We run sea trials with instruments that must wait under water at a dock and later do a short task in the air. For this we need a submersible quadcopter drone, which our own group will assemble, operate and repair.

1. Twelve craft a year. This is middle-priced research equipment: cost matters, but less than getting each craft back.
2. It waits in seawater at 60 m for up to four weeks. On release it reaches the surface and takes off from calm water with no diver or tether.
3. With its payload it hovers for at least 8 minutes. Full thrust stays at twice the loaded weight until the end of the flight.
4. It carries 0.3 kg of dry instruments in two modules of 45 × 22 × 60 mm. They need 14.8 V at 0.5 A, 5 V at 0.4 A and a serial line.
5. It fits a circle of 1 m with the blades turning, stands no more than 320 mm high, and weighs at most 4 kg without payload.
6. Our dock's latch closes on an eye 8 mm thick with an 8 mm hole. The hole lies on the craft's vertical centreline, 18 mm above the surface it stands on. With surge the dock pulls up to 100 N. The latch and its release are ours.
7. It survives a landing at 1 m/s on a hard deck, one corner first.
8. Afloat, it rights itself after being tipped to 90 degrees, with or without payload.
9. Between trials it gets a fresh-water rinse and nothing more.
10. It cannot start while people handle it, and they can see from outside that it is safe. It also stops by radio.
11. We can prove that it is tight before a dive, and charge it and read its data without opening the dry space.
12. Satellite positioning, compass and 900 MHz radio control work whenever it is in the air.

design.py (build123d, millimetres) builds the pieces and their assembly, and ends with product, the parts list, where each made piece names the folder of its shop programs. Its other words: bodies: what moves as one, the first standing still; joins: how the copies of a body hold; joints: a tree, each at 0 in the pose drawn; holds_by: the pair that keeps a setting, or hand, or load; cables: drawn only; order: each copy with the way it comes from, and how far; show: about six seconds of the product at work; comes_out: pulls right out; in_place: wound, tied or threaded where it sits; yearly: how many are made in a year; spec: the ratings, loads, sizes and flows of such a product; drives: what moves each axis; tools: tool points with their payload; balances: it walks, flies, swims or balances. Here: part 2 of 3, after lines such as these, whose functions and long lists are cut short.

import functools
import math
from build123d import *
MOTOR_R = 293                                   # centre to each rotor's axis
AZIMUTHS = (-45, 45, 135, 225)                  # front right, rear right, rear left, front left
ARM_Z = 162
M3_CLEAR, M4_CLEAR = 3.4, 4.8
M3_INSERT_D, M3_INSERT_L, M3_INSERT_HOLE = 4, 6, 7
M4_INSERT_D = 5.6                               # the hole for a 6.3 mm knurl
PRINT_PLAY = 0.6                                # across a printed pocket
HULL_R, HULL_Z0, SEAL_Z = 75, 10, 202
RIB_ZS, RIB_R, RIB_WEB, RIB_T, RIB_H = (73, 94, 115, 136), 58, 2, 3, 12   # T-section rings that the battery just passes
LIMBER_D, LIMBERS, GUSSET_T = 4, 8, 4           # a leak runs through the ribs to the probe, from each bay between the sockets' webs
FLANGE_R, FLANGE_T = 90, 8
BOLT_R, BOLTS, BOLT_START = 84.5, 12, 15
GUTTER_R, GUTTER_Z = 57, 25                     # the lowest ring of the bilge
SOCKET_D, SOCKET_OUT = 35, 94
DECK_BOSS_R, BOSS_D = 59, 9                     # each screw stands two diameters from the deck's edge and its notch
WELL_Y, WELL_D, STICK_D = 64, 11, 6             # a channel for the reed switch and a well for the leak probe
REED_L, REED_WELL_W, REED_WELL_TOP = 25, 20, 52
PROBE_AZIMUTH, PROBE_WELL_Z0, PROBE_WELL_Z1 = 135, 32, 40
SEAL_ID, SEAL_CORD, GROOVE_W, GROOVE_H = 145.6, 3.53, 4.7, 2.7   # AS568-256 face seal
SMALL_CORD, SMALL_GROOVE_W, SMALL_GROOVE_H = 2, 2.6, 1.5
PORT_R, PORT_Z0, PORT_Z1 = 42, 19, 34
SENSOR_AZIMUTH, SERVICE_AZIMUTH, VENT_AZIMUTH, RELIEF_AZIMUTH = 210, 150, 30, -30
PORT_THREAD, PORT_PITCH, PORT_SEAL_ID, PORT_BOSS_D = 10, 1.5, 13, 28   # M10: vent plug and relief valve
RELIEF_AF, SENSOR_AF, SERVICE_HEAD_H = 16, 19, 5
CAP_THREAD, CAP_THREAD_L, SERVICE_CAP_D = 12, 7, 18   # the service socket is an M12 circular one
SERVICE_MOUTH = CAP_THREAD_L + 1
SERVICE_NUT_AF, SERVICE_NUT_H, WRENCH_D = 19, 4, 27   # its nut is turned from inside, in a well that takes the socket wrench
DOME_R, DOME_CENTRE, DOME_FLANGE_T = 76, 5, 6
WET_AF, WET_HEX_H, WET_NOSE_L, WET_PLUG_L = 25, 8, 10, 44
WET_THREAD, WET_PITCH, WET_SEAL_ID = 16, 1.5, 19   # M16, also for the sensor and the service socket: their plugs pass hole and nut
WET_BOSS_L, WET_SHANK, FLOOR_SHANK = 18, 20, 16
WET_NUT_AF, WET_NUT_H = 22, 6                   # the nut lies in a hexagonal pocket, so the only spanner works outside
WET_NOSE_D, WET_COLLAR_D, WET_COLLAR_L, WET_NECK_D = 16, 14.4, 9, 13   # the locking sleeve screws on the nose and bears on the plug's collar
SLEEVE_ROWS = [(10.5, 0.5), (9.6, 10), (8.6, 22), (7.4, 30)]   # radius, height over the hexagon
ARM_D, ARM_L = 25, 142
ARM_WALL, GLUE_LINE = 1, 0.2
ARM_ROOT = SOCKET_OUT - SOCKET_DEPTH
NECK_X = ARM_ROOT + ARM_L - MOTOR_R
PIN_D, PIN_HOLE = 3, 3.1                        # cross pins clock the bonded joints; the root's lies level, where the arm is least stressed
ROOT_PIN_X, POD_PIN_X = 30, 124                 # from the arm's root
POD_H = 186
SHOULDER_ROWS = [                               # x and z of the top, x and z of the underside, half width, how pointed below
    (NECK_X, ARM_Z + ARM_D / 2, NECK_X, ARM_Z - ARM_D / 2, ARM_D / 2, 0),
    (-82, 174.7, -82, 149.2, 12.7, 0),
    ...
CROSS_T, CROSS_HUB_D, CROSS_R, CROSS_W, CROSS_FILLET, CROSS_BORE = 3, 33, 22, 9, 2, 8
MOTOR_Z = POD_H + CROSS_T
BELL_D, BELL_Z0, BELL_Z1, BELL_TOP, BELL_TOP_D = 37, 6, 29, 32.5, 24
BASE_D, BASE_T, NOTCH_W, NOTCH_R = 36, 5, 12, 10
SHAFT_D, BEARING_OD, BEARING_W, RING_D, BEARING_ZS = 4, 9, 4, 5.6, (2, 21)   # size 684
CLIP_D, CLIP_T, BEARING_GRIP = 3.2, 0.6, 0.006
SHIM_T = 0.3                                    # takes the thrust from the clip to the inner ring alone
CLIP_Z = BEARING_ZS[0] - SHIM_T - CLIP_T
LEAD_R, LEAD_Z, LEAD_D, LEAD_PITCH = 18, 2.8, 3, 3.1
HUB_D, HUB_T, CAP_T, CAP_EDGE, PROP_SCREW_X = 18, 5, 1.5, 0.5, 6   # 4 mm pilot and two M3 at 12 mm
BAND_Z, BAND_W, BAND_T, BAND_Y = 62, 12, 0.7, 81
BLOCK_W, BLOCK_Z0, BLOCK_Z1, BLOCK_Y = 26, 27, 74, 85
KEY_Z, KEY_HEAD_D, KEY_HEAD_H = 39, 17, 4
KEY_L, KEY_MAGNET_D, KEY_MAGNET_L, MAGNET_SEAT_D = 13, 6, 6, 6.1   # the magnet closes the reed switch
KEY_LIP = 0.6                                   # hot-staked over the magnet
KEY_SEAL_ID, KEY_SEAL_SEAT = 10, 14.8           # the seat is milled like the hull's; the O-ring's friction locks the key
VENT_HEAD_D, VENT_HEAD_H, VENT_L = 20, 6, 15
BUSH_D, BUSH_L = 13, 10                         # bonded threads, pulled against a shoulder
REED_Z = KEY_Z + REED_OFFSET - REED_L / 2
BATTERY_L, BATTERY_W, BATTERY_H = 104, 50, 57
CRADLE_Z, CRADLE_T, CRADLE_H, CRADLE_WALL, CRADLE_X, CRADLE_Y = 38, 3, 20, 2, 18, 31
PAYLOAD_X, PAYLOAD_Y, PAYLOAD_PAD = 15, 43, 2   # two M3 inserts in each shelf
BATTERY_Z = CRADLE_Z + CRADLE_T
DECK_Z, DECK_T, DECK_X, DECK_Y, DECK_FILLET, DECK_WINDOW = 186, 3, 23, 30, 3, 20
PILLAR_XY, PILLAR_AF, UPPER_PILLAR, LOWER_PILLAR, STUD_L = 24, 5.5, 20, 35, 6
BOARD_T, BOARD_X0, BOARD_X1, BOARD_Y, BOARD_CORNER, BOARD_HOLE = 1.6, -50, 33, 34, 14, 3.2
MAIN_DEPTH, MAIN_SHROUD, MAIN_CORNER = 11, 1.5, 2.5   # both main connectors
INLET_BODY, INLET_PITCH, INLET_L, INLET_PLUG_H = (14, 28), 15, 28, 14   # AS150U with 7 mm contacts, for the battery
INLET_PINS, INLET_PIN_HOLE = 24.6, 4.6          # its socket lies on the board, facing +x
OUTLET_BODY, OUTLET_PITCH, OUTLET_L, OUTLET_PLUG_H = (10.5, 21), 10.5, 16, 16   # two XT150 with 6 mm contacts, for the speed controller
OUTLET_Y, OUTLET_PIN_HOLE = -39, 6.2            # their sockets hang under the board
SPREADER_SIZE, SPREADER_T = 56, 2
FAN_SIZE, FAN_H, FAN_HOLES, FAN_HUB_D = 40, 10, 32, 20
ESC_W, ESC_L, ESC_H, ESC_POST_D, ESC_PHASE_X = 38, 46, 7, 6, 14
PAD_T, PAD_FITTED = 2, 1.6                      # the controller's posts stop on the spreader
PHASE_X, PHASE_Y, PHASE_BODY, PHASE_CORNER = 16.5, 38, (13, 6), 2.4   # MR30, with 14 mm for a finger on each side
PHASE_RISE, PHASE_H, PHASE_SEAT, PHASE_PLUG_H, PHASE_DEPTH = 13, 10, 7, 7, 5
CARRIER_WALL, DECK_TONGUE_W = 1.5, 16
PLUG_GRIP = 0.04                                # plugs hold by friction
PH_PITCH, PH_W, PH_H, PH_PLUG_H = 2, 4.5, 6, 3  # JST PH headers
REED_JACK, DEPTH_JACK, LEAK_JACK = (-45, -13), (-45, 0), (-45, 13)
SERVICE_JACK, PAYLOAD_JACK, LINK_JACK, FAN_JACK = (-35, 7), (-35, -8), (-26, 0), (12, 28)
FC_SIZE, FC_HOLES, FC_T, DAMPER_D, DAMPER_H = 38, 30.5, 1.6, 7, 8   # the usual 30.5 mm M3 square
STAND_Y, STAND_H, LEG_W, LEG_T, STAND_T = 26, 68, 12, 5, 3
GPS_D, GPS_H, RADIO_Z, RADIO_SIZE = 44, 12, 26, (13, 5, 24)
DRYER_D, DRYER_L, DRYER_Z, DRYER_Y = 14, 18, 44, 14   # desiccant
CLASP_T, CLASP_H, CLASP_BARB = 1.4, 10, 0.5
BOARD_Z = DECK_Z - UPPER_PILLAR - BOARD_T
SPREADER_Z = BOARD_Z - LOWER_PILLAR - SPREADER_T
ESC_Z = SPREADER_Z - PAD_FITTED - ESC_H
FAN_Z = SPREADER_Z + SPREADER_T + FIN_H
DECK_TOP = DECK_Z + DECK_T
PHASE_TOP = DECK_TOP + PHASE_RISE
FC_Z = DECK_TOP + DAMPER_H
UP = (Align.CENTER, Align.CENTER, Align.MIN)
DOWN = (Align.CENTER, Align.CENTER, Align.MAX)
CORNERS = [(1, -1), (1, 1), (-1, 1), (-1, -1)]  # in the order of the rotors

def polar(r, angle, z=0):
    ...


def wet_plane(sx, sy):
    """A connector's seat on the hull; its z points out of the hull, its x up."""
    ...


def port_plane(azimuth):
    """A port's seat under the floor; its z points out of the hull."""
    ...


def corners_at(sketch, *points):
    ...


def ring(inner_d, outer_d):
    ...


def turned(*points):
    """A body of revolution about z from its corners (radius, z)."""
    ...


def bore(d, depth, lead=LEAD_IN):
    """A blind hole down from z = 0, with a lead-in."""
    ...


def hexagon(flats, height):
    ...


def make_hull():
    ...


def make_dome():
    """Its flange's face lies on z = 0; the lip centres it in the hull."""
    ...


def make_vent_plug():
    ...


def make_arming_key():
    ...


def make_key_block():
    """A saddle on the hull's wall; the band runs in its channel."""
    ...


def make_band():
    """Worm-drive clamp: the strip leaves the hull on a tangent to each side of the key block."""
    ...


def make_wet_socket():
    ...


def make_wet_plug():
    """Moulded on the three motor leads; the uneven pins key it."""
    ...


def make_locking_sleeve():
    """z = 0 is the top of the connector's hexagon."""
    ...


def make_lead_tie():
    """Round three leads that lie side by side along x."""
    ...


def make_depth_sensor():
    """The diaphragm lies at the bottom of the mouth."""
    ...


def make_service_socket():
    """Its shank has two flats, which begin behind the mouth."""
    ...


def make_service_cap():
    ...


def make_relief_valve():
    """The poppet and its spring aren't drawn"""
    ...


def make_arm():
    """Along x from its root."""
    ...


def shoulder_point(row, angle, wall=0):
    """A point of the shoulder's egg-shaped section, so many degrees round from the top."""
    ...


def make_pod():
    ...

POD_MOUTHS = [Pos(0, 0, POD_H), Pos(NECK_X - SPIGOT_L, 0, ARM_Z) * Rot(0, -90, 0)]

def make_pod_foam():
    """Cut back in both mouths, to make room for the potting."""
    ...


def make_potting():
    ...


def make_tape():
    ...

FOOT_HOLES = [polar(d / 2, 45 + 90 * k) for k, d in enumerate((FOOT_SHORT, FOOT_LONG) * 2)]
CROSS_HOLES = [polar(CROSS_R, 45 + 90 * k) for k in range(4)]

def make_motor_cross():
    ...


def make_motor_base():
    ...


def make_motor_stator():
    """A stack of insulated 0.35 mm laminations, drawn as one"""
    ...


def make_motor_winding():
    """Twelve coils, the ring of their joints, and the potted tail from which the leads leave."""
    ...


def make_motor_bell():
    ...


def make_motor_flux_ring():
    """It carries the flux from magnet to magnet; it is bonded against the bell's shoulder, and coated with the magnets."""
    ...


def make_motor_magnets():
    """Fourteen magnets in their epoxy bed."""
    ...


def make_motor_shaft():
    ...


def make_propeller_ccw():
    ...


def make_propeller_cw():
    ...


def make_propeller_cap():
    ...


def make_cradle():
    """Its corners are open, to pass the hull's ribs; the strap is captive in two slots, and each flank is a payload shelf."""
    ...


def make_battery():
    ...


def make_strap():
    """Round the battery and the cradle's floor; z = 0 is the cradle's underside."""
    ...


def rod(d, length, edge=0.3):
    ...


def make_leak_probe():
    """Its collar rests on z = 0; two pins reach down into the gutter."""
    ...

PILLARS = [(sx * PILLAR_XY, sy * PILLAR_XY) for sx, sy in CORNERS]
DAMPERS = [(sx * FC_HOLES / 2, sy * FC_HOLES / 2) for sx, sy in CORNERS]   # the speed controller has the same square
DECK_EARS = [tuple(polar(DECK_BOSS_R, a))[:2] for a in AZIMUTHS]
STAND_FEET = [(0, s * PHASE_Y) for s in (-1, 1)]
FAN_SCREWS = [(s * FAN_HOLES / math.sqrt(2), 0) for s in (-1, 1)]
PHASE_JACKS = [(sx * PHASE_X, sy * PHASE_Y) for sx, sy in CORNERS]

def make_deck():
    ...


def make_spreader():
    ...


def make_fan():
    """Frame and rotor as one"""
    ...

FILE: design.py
def board_corners():
    """Two corners are cut to pass the arm sockets; a tongue carries the speed controller's socket."""
    side, end = OUTLET_BODY[1] / 2 + 0.5, OUTLET_Y - OUTLET_BODY[0] / 2 - 0.75
    return [(BOARD_X1, -BOARD_Y), (BOARD_X1, BOARD_Y), (BOARD_X0 + BOARD_CORNER, BOARD_Y), (BOARD_X0, BOARD_Y - BOARD_CORNER),
            (BOARD_X0, BOARD_CORNER - BOARD_Y), (BOARD_X0 + BOARD_CORNER, -BOARD_Y),
            (-side - 1, -BOARD_Y), (-side, -BOARD_Y - 1), (-side, end), (side, end), (side, -BOARD_Y - 1), (side + 1, -BOARD_Y)]


def make_power_board():
    with BuildPart() as board:
        with BuildSketch():
            Polygon(*board_corners(), align=None)
            with Locations(*PILLARS):
                Circle(BOARD_HOLE / 2, mode=Mode.SUBTRACT)
            with Locations((BOARD_X1 - INLET_PINS, 0)), GridLocations(0, INLET_PITCH, 1, 2):
                Circle(INLET_PIN_HOLE / 2, mode=Mode.SUBTRACT)
            with Locations((0, OUTLET_Y)), GridLocations(OUTLET_PITCH, 0, 2, 1):
                Circle(OUTLET_PIN_HOLE / 2, mode=Mode.SUBTRACT)
        extrude(amount=BOARD_T)
    return board.part


def make_socket_carrier():
    """Holds two phase sockets, and comes off with the speed controller's leads; z = 0 bears under the deck's tongue."""
    seat, wall = PHASE_TOP - PHASE_H - DECK_Z, CARRIER_WALL + GLUE_LINE
    with BuildPart() as carrier:
        with BuildSketch(Plane.XY.offset(-M3_INSERT_HOLE)):
            RectangleRounded(2 * (PHASE_X + wall) + PHASE_BODY[0], PHASE_BODY[1] + 2 * wall, PHASE_CORNER + wall)
        extrude(amount=M3_INSERT_HOLE + seat + PHASE_SEAT)
        Box(DECK_TONGUE_W + PRINT_PLAY, PHASE_Y, PHASE_Y, align=UP, mode=Mode.SUBTRACT)
        with BuildSketch(Plane.XY.offset(seat)):
            with GridLocations(2 * PHASE_X, 0, 2, 1):
                RectangleRounded(*(side + 2 * GLUE_LINE for side in PHASE_BODY), PHASE_CORNER + GLUE_LINE)
        extrude(amount=PHASE_SEAT, mode=Mode.SUBTRACT)
        chamfer([e for face in carrier.faces().group_by(Axis.Z)[-1] for e in face.inner_wires()[0].edges()], 0.3)
        with BuildSketch():
            with GridLocations(2 * PHASE_X, 0, 2, 1):
                SlotCenterToCenter(2 * LEAD_PITCH + 1, LEAD_D + 1)
            Circle(M3_INSERT_D / 2)
        extrude(amount=PHASE_Y, both=True, mode=Mode.SUBTRACT)
    return carrier.part


def make_stand():
    """An arch over the flight controller that lifts the compass away from the power leads; its feet are screwed from above."""
    with BuildPart() as stand:
        with BuildSketch(Plane.YZ) as arch:
            Rectangle(2 * STAND_Y + LEG_T, STAND_H, align=(Align.CENTER, Align.MIN))
            Rectangle(2 * PHASE_Y + BOSS_D, STAND_T, align=(Align.CENTER, Align.MIN))
            fillet(arch.vertices().group_by(Axis.Y)[-1], 6)
            fillet(corners_at(arch, *[(s * (STAND_Y + LEG_T / 2), STAND_T) for s in (-1, 1)]), 4)
            with Locations((0, STAND_H - STAND_T)):
                RectangleRounded(2 * STAND_Y - LEG_T, 2 * STAND_H, 6, align=(Align.CENTER, Align.MAX), mode=Mode.SUBTRACT)
        extrude(amount=LEG_W / 2, both=True)
        with Locations((0, 0, STAND_H + STAND_T)):
            Cylinder(GPS_D / 2 + 1.5, STAND_T + 1.5, align=DOWN)
            add(bore(GPS_D + PRINT_PLAY, STAND_T, 0.3), mode=Mode.SUBTRACT)

        # The desiccant snaps into a clasp under the arch, between two ledges
        reach = STAND_Y - DRYER_Y
        with BuildSketch(Plane((0, DRYER_Y, DRYER_Z))):
            Circle(DRYER_D / 2 + CLASP_T)
            Rectangle(GUSSET_T, reach, align=(Align.CENTER, Align.MIN))
            Circle(DRYER_D / 2 + 0.05, mode=Mode.SUBTRACT)
            Rectangle(DRYER_D - 2 * CLASP_BARB, DRYER_D, align=(Align.CENTER, Align.MAX), mode=Mode.SUBTRACT)
            with Locations((0, -DRYER_D / 3)):
                Rectangle(2 * DRYER_D, DRYER_D, align=(Align.CENTER, Align.MAX), mode=Mode.SUBTRACT)
        extrude(amount=CLASP_H / 2, both=True)
        with Locations(*[(0, DRYER_Y, DRYER_Z + s * (DRYER_L + PRINT_PLAY + CLASP_T) / 2) for s in (-1, 1)]):
            Box(2 * GUSSET_T, reach, CLASP_T, align=(Align.CENTER, Align.MIN, Align.CENTER))
        with Locations(*STAND_FEET):
            Hole(M3_CLEAR / 2)
    return stand.part


def housing(width, length, height, corner, align=UP):
    """A plug's body; the cut corner keys it."""
    with BuildPart() as body:
        Box(width, length, height, align=align)
        chamfer(body.edges().filter_by(Axis.Z).group_by(Axis.X)[-1].sort_by(Axis.Y)[-1], corner)
    return body.part


def make_esc():
    """Four channels in one, with the heat plate on top."""
    with BuildPart() as esc:
        with BuildSketch():
            RectangleRounded(ESC_W, ESC_L, 2)
        extrude(amount=ESC_H)
        with Locations(*DAMPERS):
            Cylinder(ESC_POST_D / 2, ESC_H + PAD_FITTED, align=UP)
            Hole(BOARD_HOLE / 2)
    return esc.part


def make_gap_pad():
    with BuildPart() as pad:
        Box(FC_HOLES - ESC_POST_D - 1, ESC_L - 2, PAD_T, align=DOWN)
    return pad.part


def make_phase_socket():
    """Its mouth lies on z = 0."""
    with BuildPart() as socket:
        with BuildSketch():
            RectangleRounded(*PHASE_BODY, PHASE_CORNER)
        extrude(amount=-PHASE_H)
        add(housing(10, 3.6, PHASE_DEPTH, 1, DOWN), mode=Mode.SUBTRACT)
    return socket.part


def make_phase_plug():
    with BuildPart() as plug:
        with BuildSketch():
            RectangleRounded(*PHASE_BODY, PHASE_CORNER)
        extrude(amount=PHASE_PLUG_H)
        add(housing(10 + PLUG_GRIP, 3.6 + PLUG_GRIP, PHASE_DEPTH, 1, DOWN))
    return plug.part


def main_socket(body, length):
    """Its mouth lies on z = 0; both poles are drawn as one keyed housing"""
    with BuildPart() as socket:
        with BuildSketch():
            RectangleRounded(*body, MAIN_CORNER)
        extrude(amount=-length)
        add(housing(*(side - 2 * MAIN_SHROUD for side in body), MAIN_DEPTH, MAIN_CORNER, DOWN), mode=Mode.SUBTRACT)
    return socket.part


def main_plug(body, height):
    with BuildPart() as plug:
        with BuildSketch():
            RectangleRounded(*body, MAIN_CORNER)
        extrude(amount=height)
        add(housing(*(side - 2 * MAIN_SHROUD + PLUG_GRIP for side in body), MAIN_DEPTH, MAIN_CORNER, DOWN))
    return plug.part


def ph_header(pins):
    with BuildPart() as header:
        Box(PH_W, PH_PITCH * (pins + 1), PH_H, align=UP)
        with Locations((0, 0, PH_H)):
            add(housing(PH_W - 1.2, PH_PITCH * (pins + 1) - 1.2, PH_H - 1.5, 0.8, DOWN), mode=Mode.SUBTRACT)
    return header.part


def ph_plug(pins):
    with BuildPart() as plug:
        Box(PH_W, PH_PITCH * (pins + 1), PH_PLUG_H, align=UP)
        add(housing(PH_W - 1.2 + PLUG_GRIP, PH_PITCH * (pins + 1) - 1.2 + PLUG_GRIP, PH_H - 1.5, 0.8, DOWN))
    return plug.part


def make_flight_controller():
    """Sockets: the link toward -x, USB toward +x, the receivers' upright at +y and -y, the speed controller's underneath."""
    with BuildPart() as controller:
        with BuildSketch():
            RectangleRounded(FC_SIZE, FC_SIZE, 3.5)
            with Locations(*DAMPERS):
                Circle(BOARD_HOLE / 2, mode=Mode.SUBTRACT)
        extrude(amount=FC_T)
        with Locations((0, 0, FC_T)):
            Box(11, 11, 1.5, align=UP, rotation=(0, 0, 45))
            with Locations((2.5 - FC_SIZE / 2, 0)):
                Box(5, 14, 4.5, align=UP)
            with Locations((FC_SIZE / 2 - 3, 0)):
                Box(6, 9, 3, align=UP)
            with Locations((0, FC_SIZE / 2 - 6)):
                Box(8, 4.5, 6, align=UP)
            with Locations((0, 6 - FC_SIZE / 2)):
                Box(10, 4.5, 6, align=UP)
        Box(10, 4.5, 4.5, align=DOWN)
    return controller.part


def make_gps():
    with BuildPart() as gps:
        Cylinder(GPS_D / 2, GPS_H, align=UP)
        fillet(gps.edges().sort_by(Axis.Z)[-1], 4)
    return gps.part


def make_radio():
    with BuildPart() as radio:
        Box(*RADIO_SIZE, align=(Align.CENTER, Align.MIN, Align.CENTER))
        fillet(radio.edges().filter_by(Axis.Y), 1)
    return radio.part


def make_damper():
    with BuildPart() as damper:
        Cylinder(DAMPER_D / 2, DAMPER_H, align=UP)
        Cylinder(1.5, STUD_L + 1, align=DOWN)
        with Locations((0, 0, DAMPER_H)):
            Hole(1.5, 5.5)
    return damper.part


def pillar(length, stud):
    with BuildPart() as piece:
        add(hexagon(PILLAR_AF, length))
        Cylinder(1.5, STUD_L if stud else 8, align=DOWN if stud else UP, mode=Mode.ADD if stud else Mode.SUBTRACT)
        with Locations((0, 0, length)):
            Hole(1.5, 8)
    return piece.part


# ---------------------------------------------------------------- standard parts

def button_screw(d, length):
    head_r, head_h = 0.95 * d, 0.55 * d
    with BuildPart() as screw:
        with BuildSketch(Plane.XZ):
            with BuildLine():
                Polyline((0.4 * d, head_h), (0, head_h), (0, -length), (0.38 * d, -length), (d / 2, 0.12 * d - length), (d / 2, 0), (head_r, 0), (head_r, 0.08 * d))
                RadiusArc((head_r, 0.08 * d), (0.4 * d, head_h), -d)
            make_face()
        revolve(axis=Axis.Z)
        with BuildSketch(Plane.XY.offset(head_h)):
            RegularPolygon(0.32 * d, 6, major_radius=False)
        extrude(amount=-0.33 * d, mode=Mode.SUBTRACT)
    return screw.part


def countersunk_screw(length):
    with BuildPart() as screw:
        add(turned((0, 0), (0, -length), (1.2, -length), (1.5, 0.3 - length), (1.5, -1.86), (3.36, 0)))
        with BuildSketch():
            RegularPolygon(1, 6, major_radius=False)
        extrude(amount=-1.1, mode=Mode.SUBTRACT)
    return screw.part


def nut(d, flats, height, collar=0):
    with BuildPart() as piece:
        add(hexagon(flats, height))
        if collar:
            Cylinder(0.45 * flats, height + collar, align=UP)
        Hole(d / 2)
    return piece.part


def sleeve(inner_d, outer_d, length):
    with BuildPart() as piece:
        extrude(ring(inner_d, outer_d), length)
    return piece.part


def o_ring(bore_d, cord):
    with BuildPart() as piece:
        Torus((bore_d + cord) / 2, cord / 2)
    return piece.part


def make_e_clip():
    with BuildPart() as clip:
        with BuildSketch():
            add(ring(CLIP_D, 7))
            Rectangle(4, 2.8, align=(Align.MIN, Align.CENTER), mode=Mode.SUBTRACT)
        extrude(amount=CLIP_T)
    return clip.part


# ---------------------------------------------------------------- places

FLIP = Rot(180, 0, 0)
ARMS = [Rot(0, 0, a) for a in AZIMUTHS]
PODS = [arm * Pos(MOTOR_R, 0, 0) for arm in ARMS]
STATORS = [pod * Pos(0, 0, MOTOR_Z) for pod in PODS]
ROTORS = [Pos(polar(MOTOR_R, a, MOTOR_Z)) for a in AZIMUTHS]
WETS = [wet_plane(*c).location for c in CORNERS]
BOLT_PLACES = [Pos(polar(BOLT_R, BOLT_START + 360 * k / BOLTS, SEAL_Z)) for k in range(BOLTS)]
CRADLE_FEET = [(sx * CRADLE_X, sy * CRADLE_Y) for sx, sy in CORNERS]
PAYLOAD_POINTS = [(sx * PAYLOAD_X, sy * PAYLOAD_Y) for sx, sy in CORNERS]
SENSOR_PORT, SERVICE_PORT, VENT_PORT, RELIEF_PORT = (port_plane(a).location for a in (SENSOR_AZIMUTH, SERVICE_AZIMUTH, VENT_AZIMUTH, RELIEF_AZIMUTH))
LARGE_PORTS, SMALL_PORTS = [*WETS, SENSOR_PORT, SERVICE_PORT], [VENT_PORT, RELIEF_PORT]
NUT_DEPTHS = [WET_BOSS_L - WET_NUT_H] * 4 + [PORT_Z1 - PORT_Z0 - WET_NUT_H]   # the captive nuts: four connectors and the sensor
KEY_SEAT = Pos(0, -BLOCK_Y, KEY_Z) * Rot(90, 0, 0) * Rot(0, 0, 60)
PROBE_AT = polar(GUTTER_R, PROBE_AZIMUTH, PROBE_WELL_Z1)
BOARD_TOP = BOARD_Z + BOARD_T
INLET = Pos(BOARD_X1, 0, BOARD_TOP + INLET_BODY[0] / 2) * Rot(0, 90, 0)
OUTLET = Pos(0, OUTLET_Y, BOARD_Z - OUTLET_L) * FLIP * Rot(0, 0, 90)
FAN_HEADER = Pos(*FAN_JACK, BOARD_Z) * FLIP
SMALL_SEAL = Pos(0, 0, -SMALL_GROOVE_H / 2)


# ---------------------------------------------------------------- wiring

X, Y, Z = Vector(1, 0, 0), Vector(0, 1, 0), Vector(0, 0, 1)
CORE_D, MAIN_LEAD_D = 1.1, 5.2
LOOP_R, PIGTAIL_R = 19, 10
PHASE_COLOURS = ("#b3261e rubber", "#f0642d rubber", "#f0e0b0 rubber")
WRAPS = [   # for each arm: the hand of the winding, the place along the arm at each quarter turn, and how far the free loop sags
    (-1, (-34, -60, -88, -110, -126, -134, -142), 22),
    (1, (-34, -54, -78, -98, -110, -117, -124, -131, -141), 0),
    (-1, (-34, -56, -80, -102, -120, -128, -136), 2),
    (1, (-34, -50, -65, -79, -90, -103, -119, -133, -146), 4)]


def headings(points, start, end):
    """The direction at each point; an upright run stays straight to its ends."""
    ways = [(b - a).normalized() for a, b in zip(points, points[1:])]
    return [Vector(start).normalized(), *(Z if Z in (a, b) else (a + b).normalized() for a, b in zip(ways, ways[1:])), Vector(end)]


def cable(d, finish, start, points, end):
    points = [Vector(p) for p in points]
    tidy = lambda v: [round(c, 2) for c in v]
    return {"d": d, "finish": finish, "through": [["frame", tidy(p), tidy(w)] for p, w in zip(points, headings(points, start, end))]}


def three_leads(start, points, normals, end):
    """Three phase leads side by side, lying flat against the given normals."""
    across = [w.cross(n).normalized() * LEAD_PITCH for w, n in zip(headings(points, start, end), normals)]
    return [cable(LEAD_D, colour, start, [p + a * k for p, a in zip(points, across)], end) for k, colour in zip((-1, 0, 1), PHASE_COLOURS)]


def skin_point(x, angle):
    """A point on the arm or the shoulder, in the pod's coordinates."""
    rows = [(x - 1, SHOULDER_ROWS[0][1], x - 1, *SHOULDER_ROWS[0][3:])] * (x <= NECK_X) + SHOULDER_ROWS
    a, b = next((a, b) for a, b in zip(rows, rows[1:]) if a[0] <= x <= b[0])
    return shoulder_point([u + (v - u) * (x - a[0]) / (b[0] - a[0]) for u, v in zip(a, b)], angle)


def motor_way(k):
    """From the winding over the shoulder, round the arm, and across to the wet plug."""
    hand, xs, sag = WRAPS[k]
    side = CORNERS[k][0] * CORNERS[k][1]
    points, normals = [Vector(-LEAD_R, 0, MOTOR_Z + LEAD_Z), Vector(-LEAD_R - 10, 1.5 * hand * side, MOTOR_Z + LEAD_Z - 2)], [Z, Z]
    halves = [x for a, b in zip(xs, xs[1:]) for x in ((a + b) / 2, b)]
    for step, x in enumerate(halves, 1):
        angle = 45 * step * hand * side
        on = skin_point(x, angle)
        normal = (skin_point(x, angle + 1) - on).cross(skin_point(x + 1, angle) - on).normalized() * -1
        points.append(on + normal * (LEAD_D / 2 + (1.2 if x > NECK_X else 0.7)))
        normals.append(normal)
    tail, last = PODS[k].inverse() * WETS[k] * Pos(0, 0, WET_HEX_H + WET_NOSE_L + WET_PLUG_L), points[-1]
    tip, way = tail.position, tail.z_axis.direction
    centre = tip + way.cross(Z) * side * LOOP_R
    bend = lambda angle, z: centre + (tip - centre).rotate(Axis.Z, -side * angle) + Z * z
    points += [Vector((last.X + centre.X + LOOP_R) / 2, side * 22, last.Z - 0.4 * sag), bend(105, (last.Z - tip.Z) / 2 - 0.7 * sag), bend(52, (last.Z - tip.Z - sag) / 7), tip]
    normals += [Z * hand] * 4
    turn = lambda v: v.rotate(Axis.Z, AZIMUTHS[k])
    return turn(-X), [turn(p + X * MOTOR_R) for p in points], [turn(n) for n in normals], turn(-way)


def motor_leads(k):
    return three_leads(*motor_way(k))


def tie_place(k):
    """On the free loop of the motor's leads, just behind the wet plug."""
    start, points, normals, end = motor_way(k)
    way = headings(points, start, end)[-2]
    return Plane(points[-2], x_dir=way.cross(normals[-2]), z_dir=way).location


def pigtails(k):
    """From the bulkhead connector up past the deck's edge, and over into the plug on its carrier."""
    root, plug = WETS[k] * Pos(0, 0, -WET_SHANK), Vector(*PHASE_JACKS[k], PHASE_TOP + PHASE_PLUG_H)
    way, out = -root.z_axis.direction, Vector(0, CORNERS[k][1], 0)
    arch = [out * p.X + Z * abs(p.Y) for p in (polar(1, 45 * step) for step in range(5))]
    points = [*rising(root.position, way, root.position + way * (PIGTAIL_R + LEAD_D)), *(plug + (out + p) * PIGTAIL_R for p in arch)]
    return three_leads(way, points, [-Z, way - Z, way, *(-p for p in arch)], -Z)


def rising(start, out, end):
    """A quarter circle that leaves start level, toward out, and comes upright under end."""
    start, out, end = Vector(start), Vector(out), Vector(end)
    reach = (end - start).dot(out)
    aside = Vector(end.X - start.X, end.Y - start.Y) - out * reach
    return [start + out * p.X + Z * (reach - p.Y) + aside * k / 2 for k, p in enumerate(polar(reach, 90 - 45 * k) for k in range(3))]


def phase_leads(k):
    """From the speed controller past the open edges of spreader and board to its socket, so that nothing is threaded."""
    sx, sy = CORNERS[k]
    out, socket = Vector(0, sy, 0), Vector(*PHASE_JACKS[k], PHASE_TOP - PHASE_H)
    points = [*rising((sx * ESC_PHASE_X, sy * ESC_L / 2, ESC_Z + ESC_H / 2), out, socket), socket - Z * 2 * PHASE_H, socket]
    return three_leads(out, points, [Z, Z - out, -out, -out, -out], Z)


def controller_lead(finish, side):
    """From its pad under the speed controller's edge up into its plug under the board."""
    plug = Vector(side * OUTLET_PITCH / 2, OUTLET_Y, OUTLET.position.Z - OUTLET_PLUG_H)
    return cable(MAIN_LEAD_D, finish, -Y, [*rising((plug.X, -ESC_L / 2, ESC_Z - MAIN_LEAD_D / 2), -Y, plug)[:2], plug], Z)


def battery_lead(finish, side):
    """Up from the battery close beside its twin, round the top rib, and level into the plug on the board."""
    radius, close = 3 * MAIN_LEAD_D, side * (MAIN_LEAD_D + 0.1) / 2
    plug = INLET.position + Vector(INLET_PLUG_H, side * INLET_PITCH / 2, 0)
    spread = lambda angle: close + (plug.Y - close) * max(0, angle / 90)
    bow = [Vector(plug.X, spread(angle), plug.Z - radius) + (X * radius).rotate(Axis.Y, -angle) for angle in range(-60, 90, 30)]
    counter = [bow[0] * 2 - p for p in (bow[2], bow[1])]
    return cable(MAIN_LEAD_D, finish, Z, [(plug.X, close, BATTERY_Z + BATTERY_H), *counter, *bow[1:], plug], -X)


def hairpin(x0, x1, y, z):
    """A half circle that rises at x0 and comes down at x1."""
    arc = [polar((x0 - x1) / 2, 45 * k) for k in range(5)]
    return [((x0 + x1) / 2 + p.X, y, z + abs(p.Y)) for p in arc]


def ribbon(cores, start, points, end, across=Y):
    """So many thin cores side by side: supply, return, then signals."""
    colours = ("red plastic", "black plastic", *["white plastic", "yellow plastic"] * 3)
    return [cable(CORE_D, colours[k], start, [Vector(p) + Vector(across) * 1.2 * CORE_D * (k - (cores - 1) / 2) for p in points], end) for k in range(cores)]


def bilge_lead(cores, points, jack, across=Y):
    """From the bilge up the -x side of the tray, inside the ribs, and over into its header."""
    x, y = jack
    rise, top = BOARD_X0 - 4, BOARD_TOP + PH_H + PH_PLUG_H
    return ribbon(cores, Z, [*points, (rise, y, RIB_ZS[-1]), *hairpin(rise, x, y, top)], -Z, across)


def floor_lead(cores, port, jack):
    """Out from under the battery's corner, and up beside it."""
    x, y, _ = port.position
    side, low = math.copysign(1, y), PORT_Z0 + FLOOR_SHANK
    points = [(x, y, low), (x, y + 2 * side, low + 3), (x - 1, y + 8 * side, low + 6), (x - 4, y + 11 * side, low + 13), (x - 5, y + 11 * side, BATTERY_Z + BATTERY_H), (x - 13, y - 3 * side, 120)]
    return bilge_lead(cores, points, jack, (0.7 * side, 0.7, 0))


# Rails
#   VBAT  14.8 V from the battery's own fuse through its 8 AWG leads and the AS150U plug (150 A) to the power board:
#         33 A in hover with the payload, 116 A in bursts of a few seconds.
#   VESC  14.8 V, the same current, through the switches Q1-Q4 in parallel, the XT150 plug (150 A) and 8 AWG leads to the 4 x 60 A speed controller.
#   CHG   16.8 V, 2 A from a charger outside, by the service socket, fuse F2 and diode D1; the battery's own board balances and guards it.
#         The dome stays shut, the vent plug is out. A lead for reading data puts 5 V on the same pole: D1 keeps it from the
#         battery, and U3 knows the lead by it.
#   +3V3  from U2, always live, 0.1 mA while waiting: wake controller U3, depth sensor, leak probe, arming key.
#   +5V   from U1, 1 A, of which flight controller, satellite receiver, radio and fan take 0.6. U3 switches it on when the arming key
#         is in and the craft is at the surface, when it starts to rise, or at a set time; and off at depth or with the key out,
#         unless a reading lead is in.
#         Fuse F1 feeds U1 and U2, and nothing else.
#   VPAY  14.8 V, 0.5 A for the payload, from the battery through its own fuse F3 (1.5 A) and switch Q8. U3 switches it on for the task,
#         and off while waiting, on a low battery or with the key out, unless a reading lead is in.
#   +5VP  from U4 on VPAY, 1 A, short-proof: 0.4 A for the payload, and 0.1 A for the service socket behind the resetting fuse F4.
# Loads and inputs
#   Motor 1-4: channel 1-4, phase socket and plug, pigtails, bulkhead connector, wet plug, three 16 AWG leads; 13 A in hover, 29 A peak.
#   No brakes or encoders: the speed controller senses back-EMF and brakes electrically. Its signal lead takes four throttles from the
#   flight controller and gives it the current, by which it corrects the compass.
#   Depth sensor (I2C), leak probe, reed switch, fan: their own headers on the power board. Satellite and radio receivers: the flight controller's sockets.
#   Payload: VPAY, +5VP and a serial line behind 1 k resistors, on the payload header; 5 V and the same line outside, on the service socket.
#   The small plugs at the flight controller, the speed controller and the receivers are drawn as one with their sockets
#   Stop: the radio's stop opens Q1-Q4 through U3. The reed switch is in series with their gate drive, and U3 reads it only through a
#   diode and 100 k, so without the key nothing can start. After the key goes in, U3 keeps Q1-Q4 open until the depth sensor has shown
#   a dive or the radio frees them; after a radio stop, until the key has been taken out.
# Heat: the speed controller loses 8 W in hover and 40 W at full thrust, at most. The fan blows it off the fins (1.7 K/W) onto the hull, which
#   stores 2 kJ/K and sheds 1.3 W/K. On a 30 C day it reaches 55 C in hover, and 90 C after a further minute at full thrust.
#   That holds for air at full pressure. The leak test's vacuum of 0.02 MPa stays in and thins it by a fifth, so it gets hotter: to be measured.
FC_TOP = FC_Z + FC_T
cables = [
    *[lead for k in range(4) for lead in motor_leads(k) + pigtails(k) + phase_leads(k)],
    *[lead(finish, side) for finish, side in (("red rubber", -1), ("black rubber", 1)) for lead in (battery_lead, controller_lead)],
    *bilge_lead(2, [(0, -WELL_Y, REED_Z + REED_L), (-2, -64, 63), (-9, -63, 64), (-32, -47, 63), (-38, -38, 74), (-39, -38, 98),
                    (-47, -26, 118)], REED_JACK, (0.6, 0.8, 0)),
    *bilge_lead(2, [PROBE_AT + Z * 3, (-36, 41, 64), (-38, 40, 100), (-48, 26, 120)], LEAK_JACK, (0.7, 0.7, 0)),
    *floor_lead(4, SENSOR_PORT, DEPTH_JACK),
    *floor_lead(5, SERVICE_PORT, SERVICE_JACK),
    *ribbon(8, Z, [(*LINK_JACK, BOARD_TOP + PH_H + PH_PLUG_H), (*LINK_JACK, FC_Z - 3), (-FC_SIZE / 2, 0, FC_TOP + 2.2)], X),
    *ribbon(6, Y, [(0, ESC_L / 2, ESC_Z + ESC_H / 2), (0, 36, 134), (0, 37, BOARD_TOP), (0, 28, 177), (0, 9, 180), (0, 0, DECK_Z + 1), (0, 0, FC_Z - 4.5)], Z, X),
    *ribbon(3, (1, 1, 0), [(7, 21.5, FAN_Z + 2), (*FAN_JACK, FAN_Z + 9), (*FAN_JACK, BOARD_Z - PH_H - PH_PLUG_H)], Z, (-0.7, 0.7, 0)),
    *ribbon(6, Z, [(0, 6 - FC_SIZE / 2, FC_TOP + 6), (6, -11, 222), (26, -2, 246), (30, 0, 259), (GPS_D / 2, 0, DECK_TOP + STAND_H + 7)], -X, (0.3, 0.95, 0)),
    *ribbon(3, Z, [(0, FC_SIZE / 2 - 6, FC_TOP + 6), (-6, 14, 216), (-13, 22, 220), (-12, 30, 220), (-RADIO_SIZE[0] / 2 - 0.5, 31, DECK_TOP + RADIO_Z + 5)], X, (0.6, 0.5, 0.6)),
]

# ---------------------------------------------------------------- assembly

if __name__ == "__main__":
    arm, pod, foam, potting, tape = make_arm(), make_pod(), make_pod_foam(), make_potting(), make_tape()
    cross, base, stator, winding = make_motor_cross(), make_motor_base(), make_motor_stator(), make_motor_winding()
    bell, magnets, shaft, clip, cap = make_motor_bell(), make_motor_magnets(), make_motor_shaft(), make_e_clip(), make_propeller_cap()
    flux_ring, ccw, cw, shim = make_motor_flux_ring(), make_propeller_ccw(), make_propeller_cw(), sleeve(SHAFT_D + 0.05, RING_D, SHIM_T)
    inner_ring, outer_ring = sleeve(SHAFT_D, RING_D, BEARING_W), sleeve(RING_D + 0.4, BEARING_OD, BEARING_W)
    wet_socket, wet_plug, locking_sleeve, tie = make_wet_socket(), make_wet_plug(), make_locking_sleeve(), make_lead_tie()
    wet_seal, port_seal, wet_nut = o_ring(WET_SEAL_ID, SMALL_CORD), o_ring(PORT_SEAL_ID, SMALL_CORD), nut(WET_THREAD, WET_NUT_AF, WET_NUT_H)
    root_pin, pod_pin = rod(PIN_D, SOCKET_D), rod(PIN_D, ARM_D)
    m3_insert, m4_insert, bush = sleeve(3, M3_INSERT_D, -M3_INSERT_L), sleeve(4, M4_INSERT_D + 0.05, -FLANGE_T), sleeve(PORT_THREAD, BUSH_D, -BUSH_L)
    m3x6, m3x8, m3x12, m3x16, m3x30, m4x14 = (button_screw(*size) for size in ((3, 6), (3, 8), (3, 12), (3, 16), (3, 30), (4, 14)))
    motor_screw, lock_nut, damper = countersunk_screw(8), nut(3, 5.5, 2.4, 1.6), make_damper()
    carrier, phase_socket, phase_plug = make_socket_carrier(), make_phase_socket(), make_phase_plug()
    upper_pillar, lower_pillar, header_2, plug_2 = pillar(UPPER_PILLAR, True), pillar(LOWER_PILLAR, False), ph_header(2), ph_plug(2)

    assembly = Compound(children=[
        Pos(0, 0, 0) * make_hull(),  # Hull-1
        Pos(0, 0, SEAL_Z) * make_dome(),  # Dome-1
        Pos(0, 0, SEAL_Z - GROOVE_H / 2) * o_ring(SEAL_ID, SEAL_CORD),  # Main seal-1
        *[at * m4_insert for at in BOLT_PLACES],  # Flange insert
        *[at * Pos(0, 0, DOME_FLANGE_T) * m4x14 for at in BOLT_PLACES],  # Flange screw
        SENSOR_PORT * make_depth_sensor(),  # Depth sensor-1
        SERVICE_PORT * make_service_socket(),  # Service socket-1
        SERVICE_PORT * Pos(0, 0, PORT_Z0 - PORT_Z1) * nut(WET_THREAD, SERVICE_NUT_AF, SERVICE_NUT_H),  # Service nut-1
        SERVICE_PORT * Pos(0, 0, SERVICE_HEAD_H) * make_service_cap(),  # Service cap-1
        VENT_PORT * make_vent_plug(),  # Vent plug-1
        RELIEF_PORT * make_relief_valve(),  # Relief valve-1
        *[at * Pos(0, 0, PORT_Z0 - PORT_Z1) * FLIP * bush for at in SMALL_PORTS],  # Plug insert
        *[at * SMALL_SEAL * port_seal for at in SMALL_PORTS],  # Port seal
        *[at * wet_socket for at in WETS],  # Bulkhead connector
        *[at * SMALL_SEAL * wet_seal for at in LARGE_PORTS],  # Connector seal
        *[at * Pos(0, 0, -depth) * FLIP * wet_nut for at, depth in zip(LARGE_PORTS, NUT_DEPTHS)],  # Connector nut
        *[at * Pos(0, 0, WET_HEX_H + WET_NOSE_L) * wet_plug for at in WETS],  # Wet plug
        *[at * Pos(0, 0, WET_HEX_H) * locking_sleeve for at in WETS],  # Locking sleeve
        *[tie_place(k) * tie for k in range(4)],  # Lead tie
        Pos(0, 0, 0) * make_key_block(),  # Key block-1
        Pos(0, 0, BAND_Z) * make_band(),  # Band clamp-1
        KEY_SEAT * Pos(0, 0, BUSH_L - KEY_L) * bush,  # Plug insert-3
        KEY_SEAT * SMALL_SEAL * o_ring(KEY_SEAL_ID, SMALL_CORD),  # Key seal-1
        KEY_SEAT * make_arming_key(),  # Arming key-1
        KEY_SEAT * Pos(0, 0, KEY_LIP - KEY_L) * rod(KEY_MAGNET_D, KEY_MAGNET_L, 0.2),  # Key magnet-1

        *[at * Pos(ARM_ROOT, 0, ARM_Z) * arm for at in ARMS],  # Arm
        *[at * Pos(ARM_ROOT + ROOT_PIN_X, SOCKET_D / 2, ARM_Z) * Rot(90, 0, 0) * root_pin for at in ARMS],  # Root pin
        *[at * Pos(ARM_ROOT + POD_PIN_X, 0, ARM_Z - ARM_D / 2) * pod_pin for at in ARMS],  # Pod pin
        *[at * pod for at in PODS],  # Pod
        *[at * foam for at in PODS],  # Pod foam
        *[at * mouth * potting for at in PODS for mouth in POD_MOUTHS],  # Pod potting
        *[at * tape for at in PODS[:2]],  # Heading tape
        *[at * Pos(p.X, p.Y, POD_H) * m3_insert for at in PODS for p in CROSS_HOLES],  # Pod insert
        *[at * Pos(0, 0, POD_H) * cross for at in PODS],  # Motor cross
        *[at * Pos(p) * m3x8 for at in STATORS for p in CROSS_HOLES],  # Cross screw
        *[at * Pos(p.X, p.Y, 0.04 - CROSS_T) * FLIP * motor_screw for at in STATORS for p in FOOT_HOLES],  # Motor screw
        *[at * base for at in STATORS],  # Motor base
        *[at * stator for at in STATORS],  # Motor stator
        *[at * winding for at in STATORS],  # Motor winding
        *[at * Pos(0, 0, z) * outer_ring for at in STATORS for z in BEARING_ZS],  # Bearing outer ring
        *[at * Pos(0, 0, z) * inner_ring for at in ROTORS for z in BEARING_ZS],  # Bearing inner ring
        *[at * bell for at in ROTORS],  # Motor bell
        *[at * flux_ring for at in ROTORS],  # Motor flux ring
        *[at * magnets for at in ROTORS],  # Motor magnets
        *[at * shaft for at in ROTORS],  # Motor shaft
        *[at * Pos(0, 0, CLIP_Z + CLIP_T) * shim for at in ROTORS],  # Shaft shim
        *[at * Pos(0, 0, CLIP_Z) * Rot(0, 0, 180) * clip for at in STATORS],  # Shaft clip
        *[at * Pos(0, 0, BELL_TOP) * ccw for at in ROTORS[0::2]],  # Propeller CCW
        *[at * Pos(0, 0, BELL_TOP) * cw for at in ROTORS[1::2]],  # Propeller CW
        *[at * Pos(0, 0, BELL_TOP + HUB_T) * cap for at in ROTORS],  # Propeller cap
        *[at * Pos(s * PROP_SCREW_X, 0, BELL_TOP + HUB_T + CAP_T) * m3x12 for at in ROTORS for s in (-1, 1)],  # Propeller screw

        Pos(0, -WELL_Y, REED_Z) * rod(STICK_D, REED_L),  # Reed switch-1
        Pos(PROBE_AT) * make_leak_probe(),  # Leak probe-1
        *[Pos(*p, z) * m3_insert for points, z in ((CRADLE_FEET, CRADLE_Z), (DECK_EARS, DECK_Z)) for p in points],  # Hull insert
        Pos(0, 0, CRADLE_Z) * make_cradle(),  # Battery cradle-1
        *[Pos(*p, BATTERY_Z + PAYLOAD_PAD) * m3_insert for p in PAYLOAD_POINTS],  # Payload insert
        *[Pos(*p, BATTERY_Z) * m3x8 for p in CRADLE_FEET],  # Cradle screw
        Pos(0, 0, BATTERY_Z) * make_battery(),  # Battery-1
        Pos(0, 0, CRADLE_Z) * make_strap(),  # Battery strap-1

        Pos(0, 0, SPREADER_Z) * make_spreader(),  # Heat spreader-1
        Pos(0, 0, SPREADER_Z) * make_gap_pad(),  # Gap pad-1
        Pos(0, 0, ESC_Z) * make_esc(),  # Speed controller-1
        *[Pos(*p, ESC_Z) * FLIP * m3x16 for p in DAMPERS],  # Clamp screw
        *[Pos(*p, SPREADER_Z + SPREADER_T) * lock_nut for p in DAMPERS],  # Clamp nut
        Pos(0, 0, FAN_Z) * Rot(0, 0, 45) * make_fan(),  # Fan-1
        *[Pos(*p, FAN_Z + FAN_H) * m3x30 for p in FAN_SCREWS],  # Fan screw
        *[Pos(*p, SPREADER_Z) * FLIP * Rot(0, 0, 30) * lock_nut for p in FAN_SCREWS],  # Fan nut
        *[Pos(*p, BOARD_Z - LOWER_PILLAR) * lower_pillar for p in PILLARS],  # Lower pillar
        *[Pos(*p, SPREADER_Z) * FLIP * m3x8 for p in PILLARS],  # Spreader screw
        Pos(0, 0, BOARD_Z) * make_power_board(),  # Power board-1
        INLET * main_socket(INLET_BODY, INLET_L),  # Battery socket-1
        INLET * main_plug(INLET_BODY, INLET_PLUG_H),  # Battery plug-1
        OUTLET * main_socket(OUTLET_BODY, OUTLET_L),  # Controller socket-1
        OUTLET * main_plug(OUTLET_BODY, OUTLET_PLUG_H),  # Controller plug-1
        *[Pos(*p, BOARD_TOP) * header_2 for p in (REED_JACK, LEAK_JACK)],  # Two-pin header
        *[Pos(*p, BOARD_TOP + PH_H) * plug_2 for p in (REED_JACK, LEAK_JACK)],  # Two-pin plug
        FAN_HEADER * ph_header(3),  # Fan header-1
        FAN_HEADER * Pos(0, 0, PH_H) * ph_plug(3),  # Fan plug-1
        Pos(*DEPTH_JACK, BOARD_TOP) * ph_header(4),  # Sensor header-1
        Pos(*DEPTH_JACK, BOARD_TOP + PH_H) * ph_plug(4),  # Sensor plug-1
        Pos(*SERVICE_JACK, BOARD_TOP) * ph_header(5),  # Service header-1
        Pos(*SERVICE_JACK, BOARD_TOP + PH_H) * ph_plug(5),  # Service plug-1
        Pos(*PAYLOAD_JACK, BOARD_TOP) * ph_header(6),  # Payload header-1
        Pos(*LINK_JACK, BOARD_TOP) * ph_header(8),  # Link header-1
        Pos(*LINK_JACK, BOARD_TOP + PH_H) * ph_plug(8),  # Link plug-1
        *[Pos(*p, BOARD_TOP) * upper_pillar for p in PILLARS],  # Upper pillar
        Pos(0, 0, DECK_Z) * make_deck(),  # Deck-1
        *[Pos(*p, DECK_TOP) * m3x8 for p in PILLARS + DECK_EARS],  # Deck screw
        *[Pos(*p, DECK_Z) * carrier for p in STAND_FEET],  # Socket carrier
        *[Pos(*p, PHASE_TOP) * phase_socket for p in PHASE_JACKS],  # Phase socket
        *[Pos(*p, PHASE_TOP) * phase_plug for p in PHASE_JACKS],  # Phase plug
        *[Pos(*p, DECK_TOP) * damper for p in DAMPERS],  # Damper
        *[Pos(*p, DECK_Z) * FLIP * lock_nut for p in DAMPERS],  # Deck nut
        Pos(0, 0, FC_Z) * make_flight_controller(),  # Flight controller-1
        *[Pos(*p, FC_Z + FC_T) * m3x6 for p in DAMPERS],  # Controller screw
        Pos(0, 0, DECK_TOP) * make_stand(),  # Receiver stand-1
        *[Pos(*p, DECK_Z) * m3_insert for p in STAND_FEET],  # Stand insert
        *[Pos(*p, DECK_TOP + STAND_T) * m3x12 for p in STAND_FEET],  # Stand screw
        Pos(0, 0, DECK_TOP + STAND_H) * make_gps(),  # Satellite receiver-1
        Pos(0, STAND_Y + LEG_T / 2, DECK_TOP + RADIO_Z) * make_radio(),  # Radio receiver-1
        Pos(0, DRYER_Y, DECK_TOP + DRYER_Z - DRYER_L / 2) * rod(DRYER_D, DRYER_L, 1),  # Desiccant-1
    ])


# ---------------------------------------------------------------- product

def copies(name, first, last=None):
    return [f"{name}-{n}" for n in range(first, (last or first) + 1)]


def share(name, k, each):
    """The copies that belong to arm k (1 to 4), where each arm has so many."""
    return copies(name, each * (k - 1) + 1, each * k)


def put(names, way=(0, 0, 1), travel=30):
    return {"put": [names] if isinstance(names, str) else names, "from": [round(c, 4) for c in way], "travel": travel}


def thread(male, d, pitch, z0, z1, x=0, y=0):
    return {"male": male, "d": d, "pitch": pitch, "from": [x, y, z0], "to": [x, y, z1]}


def made(folder, material, finish, **more):
    return {"folder": folder, "material": material, "finish": finish, **more}


def bought(name, material, finish, grams, **more):
    return {"bought": name, "material": material, "finish": finish, "grams": grams, **more}


def marine(name):
    return {"bought": name, "material": "stainless steel 316", "finish": "stainless steel"}


def nitrile(bore_d, cord):
    return {"bought": f"ORING {bore_d}x{cord}", "material": "rubber NBR", "finish": "black rubber"}


FOUR, BELOW = (1, 2, 3, 4), (0, 0, -1)
PROPELLERS = ("Propeller CCW-1", "Propeller CW-1", "Propeller CCW-2", "Propeller CW-2")
MOTOR = "brushless outrunner motor 3013, 700 rpm/V, 14.8 V 430 W, coated for salt water"
MOTOR_FIXED, MOTOR_TURNING = ("Motor base", "Motor stator", "Motor winding"), ("Motor bell", "Motor flux ring", "Motor magnets", "Motor shaft")
PALE = "#dcdcec paint"
CARRIED = {1: ["Phase socket-1", "Phase socket-4"], 2: ["Phase socket-2", "Phase socket-3"]}


def leg_steps(k):
    out, wet = polar(1, AZIMUTHS[k - 1]), WETS[k - 1].z_axis.direction
    lower, upper = zip(share("Bearing outer ring", k, 2), share("Bearing inner ring", k, 2))
    return [
        put(f"Arm-{k}", out, 50),
        put(f"Root pin-{k}", out.cross(Z) * CORNERS[k - 1][0] * CORNERS[k - 1][1], 40),
        {"group": f"pod {k}", "steps": [{"put": [f"Pod-{k}"]}, put(share("Pod insert", k, 4)), {"put": [f"Pod foam-{k}"], "in_place": "poured"},
                                        {"put": share("Pod potting", k, 2), "in_place": "poured"}]},
        put(f"@pod {k}", out, 45),
        put(f"Pod pin-{k}", BELOW),
        {"group": f"motor {k}", "steps": [
            {"put": [f"{name}-{k}" for name in MOTOR_FIXED]},
            put(list(upper)),
            put([f"{name}-{k}" for name in MOTOR_TURNING], travel=45),   # a tube through the empty lower seat backs the upper inner ring
            put(list(lower), BELOW),                    # it slides over the shaft, and is pressed by its outer ring into the base, which is screwed to the press
            put(f"Shaft shim-{k}", BELOW, 10),
            {"put": [f"Shaft clip-{k}"], "path": [list(out * 7), [0, 0, -10]]},
            put(f"Motor cross-{k}", BELOW), put(share("Motor screw", k, 4), BELOW)]},
        put(f"@motor {k}"),
        put(share("Cross screw", k, 4), travel=50),
        put(f"Wet plug-{k}", wet, 15),
        put(f"Locking sleeve-{k}", wet, 55),            # it is captive on the motor's leads
        {"put": [f"Lead tie-{k}"], "in_place": "tied"}]


def connector_steps(k):
    out = WETS[k - 1].z_axis.direction
    return [{"put": [f"Connector nut-{k}"], "path": [list(out * -(WET_NUT_H + 1)), [0, 0, 70]]},
            put(f"Connector seal-{k}", out, 10), put(f"Bulkhead connector-{k}", out, 35)]


product = {
    "name": "Submersible quadcopter",
    "yearly": 12,
    "pieces": {
        "Hull": made("hull", "PA12", "#f2eef0 paint"),
        "Dome": made("dome", "PA12", "#f2eef0 paint"),
        "Pod": made("pod", "PA12", "#222026 paint"),
        "Motor cross": made("motor_cross", "phenolic laminate", PALE),
        "Propeller cap": made("propeller_cap", "aluminium 6061-T6", "#222026 anodised"),
        "Key block": made("key_block", "PA12", "#f2eef0 plastic"),
        "Arming key": made("arming_key", "acetal (POM)", "red plastic", set=True, threads=[thread(True, PORT_THREAD, PORT_PITCH, -2 * PORT_PITCH, -KEY_L)]),
        "Vent plug": made("vent_plug", "acetal (POM)", "white plastic", threads=[thread(True, PORT_THREAD, PORT_PITCH, -2 * PORT_PITCH, -VENT_L)]),
        "Battery cradle": made("cradle", "PA12", "grey plastic"),
        "Heat spreader": made("spreader", "aluminium 6063-T6", "aluminium"),
        "Socket carrier": made("socket_carrier", "PA12", "grey plastic"),
        "Power board": made("power_board", "FR4", "green"),
        "Deck": made("deck", "phenolic laminate", "#8a6a3c plastic"),
        "Receiver stand": made("stand", "PA12", "grey plastic"),

        # 300 N on a leg give 137 MPa at the socket, and 107 at the drain, 300 at its edge. The shop neither stocks nor cuts carbon, so the
        # tube comes sawn and drilled from its supplier
        "Arm": bought("roll-wrapped 0/90 carbon-epoxy tube 25 x 23, 600 MPa, sawn to 142 and drilled to order", "carbon fibre", "#222026 plastic", 16.5),
        "Motor base": bought(MOTOR, "aluminium", PALE, 13, threads=[thread(False, 3, 0.5, 0, BASE_T, p.X, p.Y) for p in FOOT_HOLES]),
        "Motor stator": bought(MOTOR, "electrical steel M270-35A", "dark grey paint", 30),
        "Motor winding": bought(MOTOR, "copper", "copper", 20),
        "Motor bell": bought(MOTOR, "aluminium", PALE, 13.9, threads=[thread(False, 3, 0.5, BELL_TOP, BELL_TOP - 6.5, s * PROP_SCREW_X) for s in (-1, 1)]),
        "Motor flux ring": bought(MOTOR, "steel DC01", "dark grey paint", 15.6),
        "Motor magnets": bought(MOTOR, "neodymium", "nickel", 12.3),
        "Motor shaft": bought(MOTOR, "stainless steel 316", "stainless steel", 3.8),   # cold-drawn and ground; it lies bare in the sea
        "Bearing outer ring": bought("BEARING 684", "zirconia ceramic", "white ceramic", 0.85),  # all ceramic; the balls aren't drawn
        "Bearing inner ring": bought("BEARING 684", "zirconia ceramic", "white ceramic", 0.3),
        "Shaft shim": marine("bearing shim 4 x 5.6 x 0.3"),
        "Shaft clip": marine("DIN6799 3.2"),
        # Glass-filled and with no carbon in it, so that it makes no cell with bell, shaft or screws in the sea
        "Propeller CCW": bought("glass-filled nylon propeller 12 x 5.5 inch, 9000 rpm, anticlockwise", "PA6-GF30", "#4a4a52 plastic", 19.5),
        "Propeller CW": bought("glass-filled nylon propeller 12 x 5.5 inch, 9000 rpm, clockwise", "PA6-GF30", "#4a4a52 plastic", 19.5),
        "Pod foam": bought("two-part closed-cell polyurethane pour foam, 130 kg/m3, 1.7 MPa", "foam", "#d9c890 foam", 32.3),
        "Pod potting": bought("marine epoxy potting compound", "epoxy", "#222026 plastic", 0.4),
        "Heading tape": bought("orange self-amalgamating tape, 14 mm", "rubber", "#f4581e rubber", 1),
        "Bulkhead connector": bought("wet-mate bulkhead connector, 3 contacts 30 A, M16x1.5, 30 bar", "PEEK", "black plastic", 18,
                                     threads=[thread(True, WET_THREAD, WET_PITCH, 0, -WET_SHANK), thread(True, WET_NOSE_D, 1, WET_HEX_H, WET_HEX_H + WET_NOSE_L)]),
        "Wet plug": bought("wet-mate inline plug, 3 contacts 30 A", "rubber CR", "black rubber", 9.5),
        "Locking sleeve": bought("locking sleeve M16x1 for a wet-mate plug", "acetal (POM)", "black plastic", 3.4,
                                 threads=[thread(False, WET_NOSE_D, 1, SLEEVE_ROWS[0][1], WET_NOSE_L + 1)]),
        "Lead tie": bought("cable tie 3.6 mm", "PA6", "black plastic", 0.2),
        "Band clamp": bought("worm-drive hose clamp 140-160 x 12, W5", "stainless steel 316", "#8a858a steel", 36, flexible=True),
        "Depth sensor": bought("pressure sensor 10 bar with a welded 316L diaphragm, for lasting immersion, M16x1.5, 3.3 V I2C", "acetal (POM)", "black plastic", 13,
                               threads=[thread(True, WET_THREAD, WET_PITCH, 0, -FLOOR_SHANK)]),
        "Service socket": bought("potted bulkhead socket M12, 5 poles 4 A, M16x1.5 shank with two flats, 10 bar", "PA6-GF30", "black plastic", 8,
                                 threads=[thread(True, WET_THREAD, WET_PITCH, 0, -FLOOR_SHANK),
                                          thread(False, CAP_THREAD, 1, SERVICE_HEAD_H, SERVICE_HEAD_H - SERVICE_MOUTH)]),
        "Service cap": bought("M12 blanking cap with its own seal, 10 bar", "acetal (POM)", "black plastic", 2.2, threads=[thread(True, CAP_THREAD, 1, -2, -CAP_THREAD_L)]),
        "Relief valve": bought("subsea pressure relief valve M10, opens outward at 0.3 bar", "acetal (POM)", "black plastic", 5,
                               threads=[thread(True, PORT_THREAD, PORT_PITCH, 0, -VENT_L)]),
        "Reed switch": bought("reed switch, encapsulated 6 x 25, normally open, 10-15 AT, 0.5 A", "ABS", "black plastic", 2),
        "Leak probe": bought("two-pin leak probe 3.3 V", "ABS", "blue plastic", 2),
        "Desiccant": bought("silica gel canister 14 x 18", "PS", "white plastic", 2),
        "Battery": bought("LiPo battery 4S 14.8 V 6600 mAh 25C with 125 A fuse, balancing protection board and thermistor", "lithium polymer", "#28407a plastic", 600),
        "Battery strap": bought("hook-and-loop strap 25 mm", "fabric", "black fabric", 5),
        "Speed controller": bought("4-in-1 brushless speed controller ESC 4 x 60 A 4S, reversible, with heat plate and current sensor", "FR4", "black plastic", 24),
        "Gap pad": bought("soft thermal gap pad 2 mm, 3 W/mK", "silicone", "#9aa0a8 rubber", 5.4),
        "Fan": bought("fan 40 x 40 x 10, 5 V 0.6 W", "PBT-GF30", "black plastic", 12),
        "Phase socket": bought("MR30 socket, 3 poles 30 A", "PA6", "yellow plastic", 1.5),
        "Phase plug": bought("MR30 plug, 3 poles 30 A", "PA6", "yellow plastic", 1.5),
        "Battery socket": bought("AS150U right-angle board socket, 2 poles 150 A", "PA6", "black plastic", 17),
        "Battery plug": bought("AS150U anti-spark plug, 2 poles 150 A", "PA6", "black plastic", 17),
        "Controller socket": bought("XT150 socket pair in interlocked housings, 2 poles 150 A", "PA6", "red plastic", 9),
        "Controller plug": bought("XT150 plug pair in interlocked housings, 2 poles 150 A", "PA6", "red plastic", 9),
        "Two-pin header": bought("JST PH header B2B, 2 A", "PA6", "white plastic", 0.2),
        "Two-pin plug": bought("JST PH plug PHR-2", "PA6", "white plastic", 0.2),
        "Sensor header": bought("JST PH header B4B, 2 A", "PA6", "white plastic", 0.3),
        "Sensor plug": bought("JST PH plug PHR-4", "PA6", "white plastic", 0.3),
        "Fan header": bought("JST PH header B3B, 2 A", "PA6", "white plastic", 0.2),
        "Fan plug": bought("JST PH plug PHR-3", "PA6", "white plastic", 0.2),
        "Service header": bought("JST PH header B5B, 2 A", "PA6", "white plastic", 0.4),
        "Service plug": bought("JST PH plug PHR-5", "PA6", "white plastic", 0.4),
        "Payload header": bought("JST PH header B6B, 2 A", "PA6", "white plastic", 0.5),
        "Link header": bought("JST PH header B8B, 2 A", "PA6", "white plastic", 0.6),
        "Link plug": bought("JST PH plug PHR-8", "PA6", "white plastic", 0.6),
        "Flight controller": bought("flight controller with inertial unit and barometer, 5 V 1.5 W, 30.5 mm holes", "FR4", "#24508c plastic", 10),
        "Satellite receiver": bought("GNSS receiver with compass, 5 V 0.3 W", "ABS", "black plastic", 22),
        "Radio receiver": bought("900 MHz radio receiver with built-in antenna, 5 V 0.5 W", "FR4", "#303030 plastic", 3),
        "Damper": bought("rubber bobbin mount M3, 7 x 8, male-female", "rubber NR", "black rubber", 1,
                         threads=[thread(True, 3, 0.5, 0, -STUD_L - 1), thread(False, 3, 0.5, DAMPER_H, DAMPER_H - 5.5)]),
        "Upper pillar": bought("hex standoff M3 x 20, male-female, with locking patch", "aluminium", "aluminium", 1.4,
                               threads=[thread(True, 3, 0.5, 0, -STUD_L), thread(False, 3, 0.5, UPPER_PILLAR, UPPER_PILLAR - 8)]),
        "Lower pillar": bought("hex standoff M3 x 35, female-female", "aluminium", "aluminium", 2.1,
                               threads=[thread(False, 3, 0.5, 0, 8), thread(False, 3, 0.5, LOWER_PILLAR, LOWER_PILLAR - 8)]),

        "Main seal": nitrile(SEAL_ID, SEAL_CORD),
        "Port seal": nitrile(PORT_SEAL_ID, SMALL_CORD),
        "Connector seal": nitrile(WET_SEAL_ID, SMALL_CORD),
        "Key seal": nitrile(KEY_SEAL_ID, SMALL_CORD),
        "Key magnet": {"bought": "MAGNET 6x6", "material": "samarium cobalt"},
        "Plug insert": bought("bond-in threaded insert M10, 13 x 10", "stainless steel 316", "stainless steel", 4.5,
                              threads=[thread(False, PORT_THREAD, PORT_PITCH, 0, -BUSH_L)]),
        "Flange insert": {**marine("knurled heat-set insert M4 x 8 for a 5.6 mm hole"), "threads": [thread(False, 4, 0.7, 0, -FLANGE_T)]},
        "Pod insert": marine("INSERT M3x6"),
        **{name: {"bought": "INSERT M3x6"} for name in ("Hull insert", "Payload insert", "Stand insert")},
        "Flange screw": marine("ISO7380 M4x14"),
        "Cross screw": marine("ISO7380 M3x8"),
        **{name: marine("ISO7380 M3x8") for name in ("Cradle screw", "Spreader screw", "Deck screw")},
        "Stand screw": marine("ISO7380 M3x12"),
        "Controller screw": marine("ISO7380 M3x6"),
        # These go into the motor's aluminium wet with sealant on the thread and under the head, which keeps the sea out of the joint
        "Motor screw": marine("ISO10642 M3x8"),
        "Propeller screw": marine("ISO7380 M3x12"),

        "Clamp screw": marine("ISO7380 M3x16"),
        "Fan screw": marine("ISO7380 M3x30"),
        **{name: marine("ISO10511 M3") for name in ("Clamp nut", "Fan nut", "Deck nut")},
        "Connector nut": bought("gland lock nut M16x1.5", "PA6-GF30", "black plastic", 1.6, threads=[thread(False, WET_THREAD, WET_PITCH, 0, WET_NUT_H)]),
        "Service nut": bought("thin lock nut M16x1.5, 19 across flats", "brass", "nickel", 3.8, threads=[thread(False, WET_THREAD, WET_PITCH, 0, SERVICE_NUT_H)]),
        # The pins lie wet against the carbon, where metal ones would corrode
        "Root pin": bought("glass-epoxy dowel 3 x 35", "glass fibre", "black plastic", 0.5),
        "Pod pin": bought("glass-epoxy dowel 3 x 25", "glass fibre", "black plastic", 0.35),
    },
